# Slim wallet for cards and folded cash

**Who and why**
People who carry a few cards and some notes in a trouser pocket. Soft wallets are bulky, hold a single card loosely, and must be unpacked to find the right one. We want a stiff card wallet with a place for folded cash.

**What it carries**
- One to eight ISO/IEC 7810 ID-1 cards (85.60 × 53.98 × 0.76 mm, corners R3.18), some of them embossed
- Banknotes folded to 65 × 40 mm, up to 2.5 mm thick

**In use**
- One thumb raises the cards by at least 8 mm, with a push of 2 to 10 N.
- The user can recognise every card and take any one while the rest stay in the wallet.
- No card drops out when the wallet is turned over and shaken, whether it holds one or eight.
- A finger may pull the cash holder outward with 15 N without damage or release.
- Contactless cards cannot be read at 13.56 MHz while they are put away.

**Size and mass, empty**
- At most 100 × 65 mm, and 11 mm thick with the cash holder
- At most 70 g

**Environment and life**
- Body heat, sweat and rain; no edge that cuts cards, cloth or fingers
- Ten uses a day for three years
- Parts that wear can be changed with a common hand tool.

**Making**
- 20,000 a year
- The maker produces small metal and sewn accessories, and assembles by hand.
- Materials come in stock thicknesses and widths; nothing is rolled or woven to order.

## Design

**What the hand and the pocket ask**

1. **Room for ten flat cards.** Eight flat cards measure 8 × 0.76 = 6.1 mm. Embossing adds to that, so I size the opening for ten, 7.6 mm.

2. **A grip of 10 to 15 N.** A thumb slides the stack against friction on two faces. With an assumed friction of 0.25, the push is half the grip, so 10 to 15 N gives 5 to 7.5 N, inside the 2 to 10 N allowed.

**Holding one card as well as eight**

3. **Two halves drawn together by elastic.** A fixed box for eight cards would leave a single card 5.3 mm of slack. Two 86 × 54 mm halves that close on the stack have none. A 1.2 mm chamfer along the top of each card face lets a pushed-in card wedge them apart.

4. **A thumb notch and two open sides.** A notch 20 mm wide and 14 mm deep, 4 mm right of the middle, lets the thumb raise the stack. Under a slippery thumb the stack tilts, and I estimate that a 10 mm notch would lift one end only 6 mm. A notch deeper than 14 mm would leave less than 40 mm of face for the notes. The cards then swing out as a fan about their upper left corners. Elastic round both short ends would clamp more evenly, but it would cross the fan's way out. So the elastic closes only the left end and the bottom.

5. **Three loops.** An 8 mm band crosses the left end near the top. Straps 10 and 5 mm wide cross the bottom, either side of the notch, and also stop the cards level with the edge. For woven tape I assume 0.29 N per mm of ply width at 25% stretch, to be measured on the bought tape. The pulls then add up to about 10 N on one card and 15 N on ten. With seven cards they centre 6 mm left of the middle and 16 mm above the bottom edge, within a stack raised by 14 mm.

**Stretch without bulk**

6. **Long loops in shallow grooves.** Opening by 7.6 mm adds 15 mm to a loop's girth. Anchored 10 mm from the edge, a loop of about 50 mm would stretch a further 30%. The band's pins sit 57 mm in, so its stretch goes only from about 22% to 29%. The grooves are 1 mm wider than the tape, so it can slide.

7. **Pins that hold the whole width.** Holes in tape would cut its weave. Instead, each loop passes round a 1 × 14 mm pin in either half. The seat walls lean 30° over the pin, so the pull holds it down before any cover is on. Pin and two plies make 2.0 mm in a 1.9 mm groove, so the cover nips the tape only there. At the edge the tape turns over an R1 sill.

**Thin, light and closed to readers**

8. **Aluminium frames, 2.5 mm thick.** The groove leaves a 0.6 mm floor. Moulded plastic would be light but transparent to a reader; at 13.56 MHz the skin depth of aluminium is about 0.03 mm. 6061-T6 also takes threads directly. Two pockets in each frame save 748 mm² × 1.9 mm × 0.0027 g/mm³ = 3.8 g. Without them the wallet would weigh about 68 g, with no real margin.

9. **Carbon fibre faces, 1 mm thick.** Aluminium faces would add about 10 g and use up the same margin. Seven M2 screws hold each face. Their heads are 3.5 mm across, and the countersink leaves a 0.4 mm land. A 4.4 mm head would leave none. The screws take 2 mm of thread and end 0.5 mm short of the cards.

**Cash on the front**

10. **A strap on the front half alone.** Notes beside the cards would make the wallet 54 + 40 = 94 mm high, so they lie on the face. A strap round both halves would close the right end and tighten with every card. This one, 24 mm wide, ends in two steel hooks that turn round the front face's short edges. Each lip reaches 3 mm behind the face, into a nook in the frame.

11. **A plate to lift.** An aluminium plate, 57.5 × 35 × 1.2 mm, is threaded on the strap. A finger lifts it and the notes slide under.

12. **The 15 N pull.** At the strap's fitted slope of 14°, each end would carry 7.5 / sin 14° = 31 N. This is an upper bound, because the slope steepens as the strap stretches. The hook's 2.6 × 0.5 mm bar, taken as built in over 25 mm, then sees 7.5 × 25 / 12 / 0.1083 + 30 × 25 / 12 / 0.563 = 255 MPa, close to soft 420 stainless steel's yield of about 345 MPa, so the hooks are hardened. The cash plate's 5 × 1.2 mm end bars each take 32 N toward the face and 11 N outward along the strap, over its 24 mm width. A pull at one end of the plate can double the loads there. The hook then sees 2 × 255 = 510 MPa, and hardened 420 yields above 1000 MPa. The end bar sees 64 × (25.5 − 12) / 4 / 1.2 + 22 × (25.5 − 12) / 4 / 5 = 195 MPa, below the 275 MPa yield of 6061-T6. Bars 2.7 mm wide beside 29.5 mm slots would reach 496 MPa.

**Making**

- **Frames:** blanked from strip, milled, tapped, tumbled and anodised. The rear outline is the front one turned over, so one die cuts both. Each groove runs 3.5 mm past the middle of its seat, so the dovetail cutter can go down there.
- **Faces:** drilled, routed and countersunk from cured panel, then varnished. All the machining is done from the outer side.
- **Cash plate:** pierced and blanked in a compound die, tumbled, anodised. Its slots and bars are all wider than 1.5 thicknesses.
- **Hooks:** formed soft in a progressive die, hardened, tumbled, blackened. The inside bend radius is 1.5 thicknesses.
- **Elastic:** cut relaxed and over-long, sewn at marks, trimmed. The marks set the preload.
- **Bought:** 14 screws with locking patches, six ISO 2338 pins (14 mm is beyond the standard's usual lengths for 1 mm pins, so the supplier must confirm it), polyester thread.

**Assembly**

1. Lay the frames with their card faces together.
2. Slip two pins through each sewn loop, hook one into the front frame, stretch the loop round the edge and hook the other into the rear frame.
3. Screw on the rear face.
4. Thread the cash strap through the plate and both hooks, and sew its ends.
5. Stretch the strap, slide the front face between the hooks and screw it down.
6. Try the wallet with one card, a full stack and notes.

**Check against the brief**

- **One to eight cards:** met with up to three embossed ones among the eight, at about 0.48 mm extra each; the loops allow 7.6 mm. A fourth would need 8.0 mm, so I have to ask the buyer how many are embossed.
- **Lift of 8 mm:** met above the notch, at 14 mm. Under a slippery thumb the stack tilts. In proportion to the 6 mm that I estimate for a 10 mm notch, the low end rises 14 × 6 / 10 = 8.4 mm, too close to 8 mm to count on until tried with a wet thumb.
- **Push of 2 to 10 N:** 5 to 7.5 N by the sum above; to be tested.
- **Recognise and take any card:** top and right end are clear; to be tested by hand.
- **No card drops out:** a 5 g card weighs 0.05 N and is held by about 5 N; shaking to be tested.
- **Notes:** 65 × 40 × 2.5 mm is met, with 3 mm under the plate, just 40 mm of face above the notch and about 66 mm between the strap's folded ends at a height of 2.5 mm.
- **15 N pull:** the hooks and the cash plate are strong enough by the sums above, even when the pull is at one end of the plate. That pull is still to be tested, as are the elastic, the seams and release of the hooks.
- **No reading at 13.56 MHz:** the faces are screened, but edges and notch are open, and the 14 mm notch opens the wallet further to a reader than a 10 mm one would; to be tested.
- **Size:** met, 87.7 × 55.0 mm over hooks and elastic, within 100 × 65 mm.
- **Thickness:** met, 9.8 mm plus about 0.1 mm of coatings, under the 11 mm allowed.
- **Mass:** met, about 60 g against 70 g.
- **Environment and three years' use:** to be tested. After a 5% set the narrow strap still has 6% stretch when empty.
- **No cutting edges:** outer edges are broken or rounded by 0.2 to 0.3 mm, except on the hooks' bent tongues, which only tumbling rounds; to be tried on cards, cloth and fingers.
- **Worn parts:** met with a 1.5 mm key. The cash strap is changed as a set with its hooks and plate.
- **Making 20,000 a year:** not shown yet. The machine time for 40,000 frames has to be worked out, and suppliers must confirm the thicknesses and widths as stock, above all the 24 mm elastic.

**Weak spots still open**

- A stack drawn up by more than about 16 mm lets the halves rock open at the top. With the right end open, elastic cannot centre the clamp both higher and over the notch. If cards fall out when I try this, the right end needs a loop too, and the fan another way out.
- Nothing but the elastic limits the opening. With ten cards the band reaches 30% once its doubled lap is counted, and a sewing mark 1 mm out shifts that by 0.7%. The stretch that the bought tape bears has to be measured; if a hand can exceed it, the halves need a stop.
- The hooks have no catch; only the strap's pull keeps them on. Should one slip off in the 15 N test, the lips must get a catch.

design.py (build123d, millimetres) builds the pieces and their assembly, and ends with product, the parts list, where each made piece names the folder of its shop programs. Its other words: bodies: what moves as one, the first standing still; joins: how the copies of a body hold; joints: a tree, each at 0 in the pose drawn; after: joints that move first; holds_by: the pair that keeps a setting, or hand, or load; stops: copies that meet at the end of a range; order: each copy with the way it comes from, and how far; show: about six seconds of the product at work; stands: false if it is held, hung or bolted down; comes_out: pulls right out; prop: only held or worked on; flexes: a piece that bends as the hinge; slings: cloth or cord fast to two bodies; in_place: wound, tied or threaded where it sits; yearly: how many are made in a year; spec: the ratings, loads, sizes and flows of such a product; turn: leaves its place by turning.

FILE: design.py
"""Card wallet: two carbon-faced frames drawn together by elastic, with a hooked-on cash strap."""
from collections import namedtuple
from math import asin, degrees, radians, sin, tan

from build123d import *


# Both halves; X runs along them and Y up, from their middle
LENGTH, HEIGHT, CORNER_R = 86, 54, 3.5
NOTCH_X, NOTCH_R, NOTCH_DEPTH, NOTCH_BLEND = 4, 10, 14, 3  # the thumb notch lies right of the middle
FACE_T, FACE_BREAK = 1, 0.2
FRAME_T, FRAME_BREAK = 2.5, 0.3  # takes one diameter of thread, with the tips 0.5 under the card face
LEAD_IN = 1.2  # a card on this chamfer wedges the halves apart
POCKETS = [(NOTCH_X, -4.5, 39, 13), (-30.5, -8.5, 12, 21)]  # middle and size; they lighten the frames
POCKET_R = 2.5
FRONT, REAR = 1, -1  # the rear half is the mirror image of the front

# Screws: M2 x 0.4 with a small 90 degree head (an ISO 10642 head is too wide); 1.5 key, 0.1 N m
SCREW_INSET, NOTCH_SCREWS = 4.5, 26
HEAD_D, SOCKET_AF, SOCKET_CONE = 3.5, 1.5, 0.3
SCREW_D, SCREW_PITCH, SCREW_L, CLEAR_D = 2, 0.4, 3, 2.5
HEAD_RIM, SOCKET_DEPTH = 0.1, 0.7

# Three sewn loops of elastic close the left end and the bottom; the top and the right end stay open for the fan.
# The band and the right strap pull from opposite corners, stretched about 20% when empty and 29% round ten cards.
# The narrow left strap is mainly a stop for the cards; it is stretched 11% when empty.
Loop = namedtuple("Loop", "width x y heading reach stretch")
LOOPS = {  # tape width; the groove's mouth and way in; from the mouth to the pin's seat; length as drawn / free length
    "Main band": Loop(8, -LENGTH / 2, 16, 0, 59, 1.27),
    "Left stop strap": Loop(5, -20, -HEIGHT / 2, 90, 33.5, 1.2),
    "Right stop strap": Loop(10, 31, -HEIGHT / 2, 90, 44, 1.26),
}
WEB_T, BITE = 0.5, 0.1  # one ply; stretched webbing is drawn so far into what it presses on
LOOP_LAP, LAP_START, TACK_L = 15, 2, 2  # a loop's ends overlap near the front pin, under two seams
PIN_D, PIN_L, PIN_BREAK = 1, 14, 0.1  # an ISO 2338 pin in each end of a loop bears its whole width
SEAT_L, SEAT_W, UNDERCUT = 18, 6, 30  # the loop draws its pins under the dovetail walls of their seats
PIN_AHEAD = 1.7  # from the seat's middle to the pin, which the seat's round ends centre
GROOVE_DEPTH, GROOVE_PLAY, GROOVE_END = PIN_D + 2 * WEB_T - BITE, 1, 3.5
SILL_L, SILL_DEPTH, SILL_R = 3, 1.4, 1  # the elastic leaves each groove over a rounded sill
FLARE_R = 2  # the walls stand back beside the rounding

# Cash plate, strap and hooks
PLATE_L, PLATE_H, PLATE_T, PLATE_R, PLATE_BLEND = 57.5, 35, 1.2, 1.5, 0.25
WAIST_H, WAIST_L = 24, 49
SLOT_X, SLOT_W, SLOT_H, SLOT_R = 22.4, 2.7, 25.5, 0.7  # leaves end bars 5 wide for a pull at one end
STRAP_Y, STRAP_W, STRAP_T = 1, 24, 0.8
STRAP_STRETCH = 1.2  # length as drawn / free length
STRAP_RISE, STRAP_SLOPE = 52, 14  # degrees: through a slot, and down to a hook
STITCH_L, THREAD_D = 2.9, 0.4
SEAM_LAP, SEAM_INSET, LAP_PLAY = 3.8, 0.5, 0.02  # the folded end lies under the strap
HOOK_W, HOOK_H, HOOK_T, HOOK_R, HOOK_BLEND = 6.6, 29.2, 0.5, 2.2, 0.2
EYE_H, TONGUE_W = STRAP_W + 1, 16.5
BAR_W, EYE_W = 2.6, 1.7  # the bar lies in the loop of the strap
LIP_L, LIP_PLAY = 3, 0.25  # the lip lies behind the face plate
HOOK_BEND, HOOK_PLAY = 1.5 * HOOK_T, 0.2
NOOK_W, NOOK_DEPTH = TONGUE_W + 2 * LIP_PLAY, HOOK_T + 2 * LIP_PLAY  # both halves have a nook for a lip at each end
NOOK_L = 5

# Contents
CARD_L, CARD_H, CARD_T, CARD_R = 85.6, 53.98, 0.76, 3.18  # ISO/IEC 7810 ID-1
CAPACITY = 10
NOTES_L, NOTES_H, NOTES_T, NOTES_Y = 68, 40, 3, 7  # between the notch and the top edge
NOTES_PLY, NOTES_STAGGER = 0.6, 65  # the layers end on this slope
FAN_X, FAN_Z = -40, 53  # the cards swing about their upper left corners
FAN = {  # front to back: colour, swing, lift off the stop straps, height of the pivot
    "Gold card": ("#f5bd68", 13, 3.2, 59),
    "Navy card": ("#303139", 16.5, 2, 51),
    "White card": ("#f4f0ed", 20, 4, 58),
    "Green card": ("#9caaa1", 24.5, 3, 54),
    "Cream card": ("#f6f4e4", 27.5, 3, 50),
    "Black card": ("#353738", 29.5, 3, 51),
    "Purple card": ("#554673", 35.5, 1, 51),
}

GAP = len(FAN) * CARD_T
HALF_T = FACE_T + FRAME_T
DEPTH = 2 * HALF_T + GAP
PLY_PITCH = WEB_T + LAP_PLAY
MID_Z = WEB_T + PLY_PITCH + HEIGHT / 2
SINK_D = HEAD_D + 2 * HEAD_RIM
PIN_Z = GAP / 2 + FRAME_T - WEB_T - PIN_D / 2
HOOK_X = LENGTH / 2 + HOOK_PLAY - HOOK_BEND - HOOK_W


def screw_places(hand):
    x, y = LENGTH / 2 - SCREW_INSET, HEIGHT / 2 - SCREW_INSET
    beside_notch = [(hand * NOTCH_X + side * NOTCH_SCREWS / 2, -y) for side in (1, -1)]
    return [(-x, y), (0, y), (x, y), (x, -y), *beside_notch, (-x, -y)]


def half_outline(hand):
    notch = (hand * NOTCH_X, -HEIGHT / 2)
    with BuildSketch() as outline:
        RectangleRounded(LENGTH, HEIGHT, CORNER_R)
        with Locations(notch):
            SlotOverall(2 * NOTCH_DEPTH, 2 * NOTCH_R, rotation=90, mode=Mode.SUBTRACT)
        fillet(outline.vertices().sort_by_distance(notch)[:2], NOTCH_BLEND)
    return outline.sketch


def face_plate(hand):
    with BuildPart() as plate:
        extrude(half_outline(hand), FACE_T)
        chamfer(plate.edges().group_by(Axis.Z)[-1], FACE_BREAK)
        with Locations(Plane.XY.offset(FACE_T)), Locations(*screw_places(hand)):
            CounterSinkHole(CLEAR_D / 2, SINK_D / 2, counter_sink_angle=90)
    return plate.part


def mouth(loop, hand):
    """Where a loop leaves the frame, with X running into its groove."""
    return Pos(hand * loop.x, loop.y) * Rot(Z=loop.heading if hand == FRONT else 180 - loop.heading)


def recesses(hand):
    """Place, length, width and depth of each groove, sill, nook and pocket in a frame."""
    found = {}
    for name, loop in LOOPS.items():
        place, length, width = mouth(loop, hand), loop.reach + GROOVE_END - SILL_L, loop.width + GROOVE_PLAY
        found[f"{name} groove"] = place * Pos(X=SILL_L + length / 2), length, width, GROOVE_DEPTH
        found[f"{name} sill"] = place * Pos(X=SILL_L), 2 * (SILL_L + POCKET_R), width, SILL_DEPTH
    for n, side in enumerate((1, -1), 1):
        found[f"Nook {n}"] = Pos(side * LENGTH / 2, STRAP_Y) * Rot(Z=90), NOOK_W, 2 * NOOK_L, NOOK_DEPTH
    for n, (x, y, length, width) in enumerate(POCKETS, 1):
        found[f"Pocket {n}"] = Pos(hand * x, y), length, width, GROOVE_DEPTH
    return found


def sill_rounding(width):
    """What is cut away at a groove's mouth, under the whole width of the elastic."""
    with BuildPart() as cut:
        with BuildSketch(Plane.XY.offset(-SILL_DEPTH - SILL_R)) as flare, Locations((SILL_R - FLARE_R, 0)):
            SlotCenterToCenter(width, 2 * FLARE_R, rotation=90)
        extrude(amount=SILL_DEPTH + SILL_R)
        rim = flare.sketch.wire()
        with BuildSketch(Plane(rim @ 0, z_dir=rim % 0)):
            Circle(SILL_R)
        sweep(path=rim, mode=Mode.SUBTRACT)
    return cut.part


def frame(hand):
    """The card face lies on Z = 0; the grooves open toward the face plate."""
    top = Plane.XY.offset(FRAME_T)
    with BuildPart() as part:
        extrude(half_outline(hand), FRAME_T)
        chamfer(part.edges().group_by(Axis.Z)[0], FRAME_BREAK)
        for place, length, width, depth in recesses(hand).values():
            with BuildSketch(top), Locations(place):
                RectangleRounded(length, width, POCKET_R)
            extrude(amount=-depth, mode=Mode.SUBTRACT)
        for loop in LOOPS.values():
            with BuildSketch(top.offset(-GROOVE_DEPTH)), Locations(mouth(loop, hand) * Pos(X=loop.reach)):
                SlotOverall(SEAT_L, SEAT_W, rotation=90)
            extrude(amount=GROOVE_DEPTH, taper=UNDERCUT, mode=Mode.SUBTRACT)
            add(Pos(Z=FRAME_T) * mouth(loop, hand) * sill_rounding(loop.width), mode=Mode.SUBTRACT)
        with BuildSketch(Plane.YZ), Locations((HEIGHT / 2, 0)):
            Polygon((0, 0), (0, LEAD_IN), (-LEAD_IN, 0), align=None)
        extrude(amount=LENGTH / 2, both=True, mode=Mode.SUBTRACT)
        with Locations(top), Locations(*screw_places(hand)):
            Hole(SCREW_D / 2)
    return part.part


def make_front_plate():
    return face_plate(FRONT)


def make_rear_plate():
    return face_plate(REAR)


def make_front_frame():
    return frame(FRONT)


def make_rear_frame():
    return frame(REAR)


def make_screw():
    with BuildPart() as screw:
        with BuildSketch(Plane.XZ):
            Polygon((0, 0), (0, -SCREW_L), (SCREW_D / 2, -SCREW_L), (SCREW_D / 2, (SCREW_D - SINK_D) / 2),
                    (HEAD_D / 2, -HEAD_RIM), (HEAD_D / 2, 0), align=None)
        revolve(axis=Axis.Z)
        with BuildSketch():
            RegularPolygon(SOCKET_AF / 2, 6, major_radius=False)
        extrude(amount=-SOCKET_DEPTH, mode=Mode.SUBTRACT)
        with Locations((0, 0, -SOCKET_DEPTH - SOCKET_CONE / 2)):
            Cone(0, SOCKET_AF / 2, SOCKET_CONE, mode=Mode.SUBTRACT)
    return screw.part


def make_anchor_pin():
    with BuildPart() as pin:
        Cylinder(PIN_D / 2, PIN_L, align=(Align.CENTER, Align.CENTER, Align.MIN))
        chamfer(pin.edges().filter_by(GeomType.CIRCLE), PIN_BREAK)
    return pin.part


def bent_line(corners, radius):
    with BuildLine() as middle:
        FilletPolyline(*corners, radius=radius)
    return Plane.XZ * Wire(middle.edges())


def taut_line(rounds):
    """A line in XZ drawn taut past each (x, z, radius) in turn; a negative radius turns it clockwise."""
    runs = []
    with BuildLine() as middle:
        for (*a, radius_a), (*b, radius_b) in zip(rounds, rounds[1:]):
            span = Vector(b) - Vector(a)
            right = span.normalized().rotate(Axis.Z, degrees(asin((radius_a - radius_b) / span.length)) - 90)
            runs.append(Line(Vector(a) + right * radius_a, Vector(b) + right * radius_b))
        for before, after in zip(runs, runs[1:]):
            TangentArc(before @ 1, after @ 0, tangent=before % 1)
    return Plane.XZ * Wire(middle.edges())


def strip(path, width, thickness):
    with BuildPart() as part:
        with BuildSketch(Plane(path @ 0, x_dir=(0, 1, 0), z_dir=path % 0)):
            Rectangle(width, thickness)
        sweep(path=path)
    return part.part


def loop_path(loop):
    """The outer ply runs from the lap round both sills to the rear pin, the inner ply back round the front pin."""
    pin_x, pin_r = loop.reach - PIN_AHEAD, (PIN_D + WEB_T) / 2
    inner, outer = SILL_R + WEB_T / 2, SILL_R + WEB_T / 2 + PLY_PITCH
    lap_x, lap_z = pin_x - LAP_START, PIN_Z + pin_r
    z = lap_z - PLY_PITCH - outer
    return taut_line([(lap_x, z + outer, 0), (SILL_R, z, outer), (SILL_R, -z, outer), (pin_x, -PIN_Z, pin_r),
                      (SILL_R, -z, -inner), (SILL_R, z, -inner), (pin_x, PIN_Z, pin_r), (lap_x - LOOP_LAP, lap_z, 0)])


def make_loop(loop):
    """Drawn as fitted; it is sewn relaxed, shorter by its stretch."""
    return strip(loop_path(loop), loop.width, WEB_T)


def strap_path():
    """Behind the plate, out through its slots, round the hooks' bars and back under the seams."""
    rise, slope, radius = radians(STRAP_RISE), radians(STRAP_SLOPE), 1.5 * STRAP_T
    low, step = NOTES_T - BITE + STRAP_T / 2, PLATE_T + STRAP_T
    up_slope = Vector(-1, 0).rotate(Axis.Z, -STRAP_SLOPE)
    slot_in = Vector(SLOT_X - step / 2 / tan(rise), low)
    slot_out = Vector(SLOT_X + step / 2 / tan(rise), low + step)
    loop_x = HOOK_X + BAR_W - STRAP_T / 2  # the edge of the bar bears in the bend
    fold = Vector(loop_x + radius / tan(slope / 2), STRAP_T / 2)
    shoulder = fold + up_slope * (slot_out.Y - fold.Y) / sin(slope)
    heel = Vector(HOOK_X - radius * tan(rise / 2), fold.Y)
    climb = ((fold.X - heel.X) * sin(slope) - STRAP_T - LAP_PLAY) / sin(rise - slope)
    lap = heel + Vector(-climb, 0).rotate(Axis.Z, -STRAP_RISE)
    half = [slot_in, slot_out, shoulder, fold, heel, lap, lap + up_slope * SEAM_LAP]
    return bent_line([(-p.X, p.Y) for p in reversed(half)] + half, radius)


def make_cash_strap():
    return strip(strap_path(), STRAP_W, STRAP_T)  # without its woven ribs


def make_seam(width, stitch, height):
    """A row of lock stitches across two layers of webbing."""
    with BuildPart() as seam:
        with BuildSketch(Plane.YZ), GridLocations(stitch, 0, int((width - THREAD_D) / stitch), 1):
            RectangleRounded(stitch + THREAD_D, height, 0.4 * height)
            SlotOverall(stitch - THREAD_D, height - 2 * THREAD_D, mode=Mode.SUBTRACT)
        extrude(amount=THREAD_D / 2, both=True)  # the round thread is drawn square
    return seam.part


def make_cash_plate():
    waist_depth = (PLATE_H - WAIST_H) / 2
    waist_r = WAIST_L**2 / (8 * waist_depth) + waist_depth / 2
    with BuildPart() as plate:
        with BuildSketch() as outline:
            Rectangle(PLATE_L, PLATE_H)
            with GridLocations(0, WAIST_H + 2 * waist_r, 1, 2):
                Circle(waist_r, mode=Mode.SUBTRACT)
            fillet(outline.vertices(), PLATE_R)
            with GridLocations(2 * SLOT_X, 0, 2, 1):
                RectangleRounded(SLOT_W, SLOT_H, SLOT_R, mode=Mode.SUBTRACT)
        extrude(amount=PLATE_T)
        fillet(plate.edges().group_by(Axis.Z)[-1], PLATE_BLEND)  # rounded by the die and by tumbling
    return plate.part


def tongue_path():
    """From the hook's face, round the edge of the face plate, to the tip of the lip."""
    edge, lip = LENGTH / 2 - HOOK_X, -(STRAP_T + FACE_T + LIP_PLAY + HOOK_T / 2)
    back = edge + HOOK_PLAY + HOOK_T / 2
    corners = [(HOOK_W - HOOK_T, HOOK_T / 2), (back, HOOK_T / 2), (back, lip), (edge - LIP_L, lip)]
    return bent_line(corners, HOOK_BEND + HOOK_T / 2)


def make_hook():
    with BuildPart() as hook:
        with BuildSketch():
            with Locations((HOOK_W / 2, 0)):
                RectangleRounded(HOOK_W, HOOK_H, HOOK_R)
            with Locations((BAR_W + EYE_W / 2, 0)):
                RectangleRounded(EYE_W, EYE_H, SLOT_R, mode=Mode.SUBTRACT)
        extrude(amount=HOOK_T)
        fillet(hook.edges().group_by(Axis.Z)[-1], HOOK_BLEND)  # rounded by the die and by tumbling
        add(strip(tongue_path(), TONGUE_W, HOOK_T))
    return hook.part


def make_card():
    with BuildPart() as card:
        with BuildSketch():
            RectangleRounded(CARD_L, CARD_H, CARD_R)
        extrude(amount=CARD_T)
    return card.part


def make_banknotes():
    """A wad rolled flat into four layers, which show at its open ends."""
    outer, end = (NOTES_T - NOTES_PLY) / 2, (NOTES_H - NOTES_T) / 2
    inner = outer / 3
    folds = [(-end, -outer, 0), (end, 0, outer), (-end - inner, inner, 2 * inner), (end, 0, inner), (-end, inner, 0)]
    with BuildPart() as notes:
        add(strip(taut_line(folds), NOTES_L, NOTES_PLY))  # the single notes are one ply
        with BuildSketch(Plane.YZ):
            Trapezoid(NOTES_L, NOTES_T, NOTES_STAGGER)
        extrude(amount=NOTES_H, both=True, mode=Mode.INTERSECT)
    return notes.part


def loop_place(loop):
    return Location((0, DEPTH / 2, MID_Z), (90, 0, 0)) * mouth(loop, FRONT)


def pin_place(loop, hand):
    return loop_place(loop) * Location((loop.reach - PIN_AHEAD, PIN_L / 2, hand * PIN_Z), (90, 0, 0))


def lap_seams(loop):
    """The two seams of a loop, pulled flush into its lap."""
    lap = loop_place(loop) * Pos(loop.reach - PIN_AHEAD - LAP_START, 0, PIN_Z + PIN_D / 2)
    return [lap * Pos(X=-x) * make_seam(loop.width, TACK_L, 2 * WEB_T) for x in (TACK_L, LOOP_LAP - TACK_L)]


def card_place(name):
    _, swing, lift, pivot_z = FAN[name]
    y = HALF_T + (list(FAN).index(name) + 1) * CARD_T
    return Location((FAN_X, y, pivot_z), (90, 0, swing)) * Pos(-FAN_X, MID_Z + lift - pivot_z)


if __name__ == "__main__":
    front = Location((0, 0, MID_Z), (90, 0, 0))
    rear = Location((0, DEPTH, MID_Z), (90, 180, 0))
    strap = front * Pos(0, STRAP_Y)
    strap_ends = [strap * Rot(Z=180), strap]
    seam_place = Location(strap_path() @ 1, (0, STRAP_SLOPE, 0)) * Pos(SEAM_LAP - SEAM_INSET, 0, STRAP_T / 2)
    seam = make_seam(STRAP_W, STITCH_L, 2 * STRAP_T + THREAD_D)
    screw, pin, hook, card = make_screw(), make_anchor_pin(), make_hook(), make_card()
    band, left, right = LOOPS.values()
    assembly = Compound(children=[
        front * Pos(Z=-HALF_T) * make_front_frame(),  # Front frame-1
        front * Pos(Z=-FACE_T) * make_front_plate(),  # Front plate-1
        *[front * Pos(x, y) * screw for x, y in screw_places(FRONT)],  # Screw
        rear * Pos(Z=-HALF_T) * make_rear_frame(),  # Rear frame-1
        rear * Pos(Z=-FACE_T) * make_rear_plate(),  # Rear plate-1
        *[rear * Pos(x, y) * screw for x, y in screw_places(REAR)],  # Screw
        loop_place(band) * make_loop(band),  # Main band-1
        loop_place(left) * make_loop(left),  # Left stop strap-1
        loop_place(right) * make_loop(right),  # Right stop strap-1
        *lap_seams(band),  # Band seam
        *lap_seams(left),  # Left seam
        *lap_seams(right),  # Right seam
        *[pin_place(loop, hand) * pin for hand in (FRONT, REAR) for loop in LOOPS.values()],  # Anchor pin
        strap * make_cash_strap(),  # Cash strap-1
        strap * Pos(Z=NOTES_T - BITE + STRAP_T) * make_cash_plate(),  # Cash plate-1
        *[end * Pos(HOOK_X, 0, STRAP_T) * hook for end in strap_ends],  # Hook
        *[end * seam_place * seam for end in strap_ends],  # Seam
        front * Location((0, NOTES_Y, NOTES_T / 2), 90) * make_banknotes(),  # Banknotes-1
        card_place("Gold card") * card,  # Gold card-1
        card_place("Navy card") * card,  # Navy card-1
        card_place("White card") * card,  # White card-1
        card_place("Green card") * card,  # Green card-1
        card_place("Cream card") * card,  # Cream card-1
        card_place("Black card") * card,  # Black card-1
        card_place("Purple card") * card,  # Purple card-1
    ])

FRONT_SCREWS = [f"Screw-{n}" for n in range(1, 8)]
REAR_SCREWS = [f"Screw-{n}" for n in range(8, 15)]
ELASTICS = [f"{name}-1" for name in LOOPS]
FRONT_PINS = [f"Anchor pin-{n}" for n in range(1, 4)]
REAR_PINS = [f"Anchor pin-{n}" for n in range(4, 7)]
SEAMS = dict(zip([*ELASTICS, "Cash strap-1"], ["Band seam", "Left seam", "Right seam", "Seam"]))
_, SWING, LIFT, _ = FAN["Gold card"]
OPENING = CAPACITY * CARD_T - GAP
PINCH = degrees(asin(GAP / (NOTCH_DEPTH - FRAME_BREAK)))  # the halves rock until their bottom edges meet
TIP = 8
CARBON = {"stock": "3K twill carbon fibre laminate", "material": "phenolic laminate", "finish": "#32302f plastic"}
WEBBING = {"stock": "woven polyester elastic", "material": "fabric", "finish": "black fabric"}

product = {
    "name": "Carbon fibre card wallet with cash strap",
    "yearly": 20000,
    "pieces": {
        "Front frame": {"folder": "front_frame", "material": "aluminium 6061-T6", "finish": "black anodised"},
        "Rear frame": {"folder": "rear_frame", "material": "aluminium 6061-T6", "finish": "black anodised"},
        "Front plate": {"folder": "front_plate", **CARBON},
        "Rear plate": {"folder": "rear_plate", **CARBON},
        "Cash plate": {"folder": "cash_plate", "material": "aluminium 6061-T6", "finish": "black anodised"},
        "Hook": {"folder": "hook", "material": "stainless steel 420", "finish": "blackened steel"},
        "Main band": {"folder": "main_band", **WEBBING},
        "Left stop strap": {"folder": "left_stop_strap", **WEBBING},
        "Right stop strap": {"folder": "right_stop_strap", **WEBBING},
        "Cash strap": {"folder": "cash_strap", **WEBBING},
        # Only the thread is bought; the maker sews the seams
        **{name: {"bought": "bonded polyester sewing thread", "material": "fabric", "finish": "black fabric"}
           for name in SEAMS.values()},
        "Anchor pin": {"bought": f"ISO2338 {PIN_D}x{PIN_L}", "material": "stainless steel 303"},
        "Screw": {"bought": f"low-head countersunk socket screw M2x3, head {HEAD_D} across, class 10.9, black zinc, "
                            "with locking patch",
                  "material": "bolt steel 23MnB4", "finish": "blackened steel",
                  "threads": [{"male": True, "d": SCREW_D, "pitch": SCREW_PITCH,
                               "from": [0, 0, (SCREW_D - SINK_D) / 2], "to": [0, 0, -SCREW_L]}]},
        "Banknotes": {"bought": "folded banknotes", "material": "card", "finish": "#ebdfd8 paint", "prop": True},
        **{name: {"bought": "ISO/IEC 7810 ID-1 card", "material": "PVC", "finish": f"{colour} plastic", "prop": True}
           for name, (colour, *_) in FAN.items()},
    },
    "bodies": {
        "front half": ["Front frame-1", "Front plate-1", *FRONT_SCREWS, *FRONT_PINS],
        "rear half": ["Rear frame-1", "Rear plate-1", *REAR_SCREWS, *REAR_PINS],
        "cash plate": ["Cash plate-1"],
        "notes": ["Banknotes-1"],
        "cards": [f"{name}-1" for name in FAN],
    },

    "joins": [
        # Each sewn loop passes round a pin in either half; the pins are shut in their seats
        *[[elastic, pin, "tie"] for pins in (FRONT_PINS, REAR_PINS) for elastic, pin in zip(ELASTICS, pins)],
        # A sewn loop holds each hook's bar; the plate is only threaded on, and can be slid along
        *[["Cash strap-1", fitting, "tie"] for fitting in ("Hook-1", "Hook-2", "Cash plate-1")],
        *[[f"{name}-{n}", webbing, "sew"] for webbing, name in SEAMS.items() for n in (1, 2)],
    ],

    "joints": [
        # The stack sets the opening against the elastic; a pinch rocks the half on the raised stack.
        # Only the elastic guides it, and no stop ends it: a hand can draw it wider than ten cards
        {"name": "expand", "type": "turn-slide", "on": "front half", "moves": "rear half",
         "at": [0, HALF_T + GAP, MID_Z - HEIGHT / 2 + NOTCH_DEPTH], "axis": [0, 1, 0], "about": [-1, 0, 0],
         "range": {"slide": [-GAP, OPENING], "turn": [0, PINCH]},
         "after": {"cards.slide": HEIGHT}, "holds_by": "load"},
        # The cards have no pivot or track; friction holds them, and they also leave to the right
        {"name": "cards", "type": "turn-slide", "on": "front half", "moves": "cards",
         "at": [FAN_X, DEPTH / 2, FAN_Z], "axis": [0, 0, 1], "about": [0, -1, 0],
         "range": {"slide": [-LIFT, HEIGHT], "turn": [-SWING, 90 - SWING]},
         "comes_out": True, "holds_by": ["Gold card-1", "Front frame-1"]},
        # The plate floats on the strap, and sinks onto the face
        {"name": "tip", "type": "hinge", "on": "front half", "moves": "cash plate", "flexes": "Cash strap-1",
         "at": [0, BITE - NOTES_T - STRAP_T / 2, MID_Z + STRAP_Y - STRAP_W / 2], "axis": [1, 0, 0],
         "range": [0, TIP]},
        {"name": "cash", "type": "slide", "on": "front half", "moves": "notes",
         "at": [0, 0, MID_Z], "axis": [0, 0, 1], "range": [0, NOTES_H],
         "comes_out": True, "holds_by": ["Cash strap-1", "Banknotes-1"]},
    ],
    "stops": [{"joint": "expand.slide", "at": -GAP, "between": ["Rear frame-1", "Front frame-1"]},
              {"joint": "expand.turn", "at": PINCH, "between": ["Rear frame-1", "Front frame-1"]}],
    "slings": [[elastic, "front half", "rear half"] for elastic in ELASTICS],
    "order": [
        {"put": ["Front frame-1"]},
        {"put": ["Rear frame-1"], "from": [0, 1, 0], "travel": 20},
        # A loop goes in with its pins: hooked into one frame, stretched round the sills, and hooked into the other.
        *[{"put": [pin], "path": [[0, 0, PIN_AHEAD] if loop.heading else [PIN_AHEAD, 0, 0], [0, -10 * hand, 0]]}
          for hand, pins in ((FRONT, FRONT_PINS), (REAR, REAR_PINS)) for pin, loop in zip(pins, LOOPS.values())],
        {"group": "sewn loops", "steps": [
            {"put": ELASTICS},
            {"put": [f"{SEAMS[elastic]}-{n}" for elastic in ELASTICS for n in (1, 2)], "in_place": "threaded"}]},
        {"put": ["@sewn loops"], "in_place": "wound"},
        {"put": ["Rear plate-1"], "from": [0, 1, 0], "travel": 20},
        {"put": REAR_SCREWS, "from": [0, 1, 0], "travel": 10},
        {"group": "front cover", "steps": [
            {"put": ["Cash plate-1"]},
            {"put": ["Hook-1", "Hook-2"], "from": [0, -1, 0], "travel": 15},
            {"put": ["Cash strap-1"], "in_place": "threaded"},
            {"put": ["Seam-1", "Seam-2"], "in_place": "threaded"},
            {"put": ["Front plate-1"], "from": [0, 0, -1], "travel": HEIGHT}]},
        {"put": ["@front cover"], "from": [0, -1, 0], "travel": 20},
        {"put": FRONT_SCREWS, "from": [0, -1, 0], "travel": 10},
        {"put": ["Banknotes-1"], "from": [0, 0, 1], "travel": HEIGHT},
        *[{"put": [f"{name}-1"], "from": [0, 0, 1], "travel": 2 * HEIGHT} for name in FAN],
    ],
    "show": [
        {"move": {"cards.turn": -SWING}, "seconds": 0.8},
        {"move": {"tip": TIP}, "seconds": 0.3},
        {"move": {"cash": NOTES_H}, "seconds": 0.6},
        {"move": {"cash": 0}, "seconds": 0.6},
        {"move": {"tip": 0, "cards.slide": NOTCH_DEPTH - LIFT}, "seconds": 0.5},
        {"move": {"expand.turn": PINCH / 2, "cards.turn": 0}, "seconds": 0.7},
        {"move": {"cards.slide": HEIGHT}, "seconds": 0.8},
        {"move": {"expand.turn": 0, "expand.slide": -GAP}, "seconds": 0.7},
        {"move": {"expand.slide": 0, "cards.slide": HEIGHT - LIFT - LEAD_IN}, "seconds": 0.5},
        {"move": {"cards.slide": 0}, "seconds": 0.8},
    ],
    "stands": False,  # it is carried in the hand or a pocket
    "spec": {"grams": 60, "loads": [{"on": "Cash plate-1", "newtons": 15, "way": [0, -1, 0]}]},
}
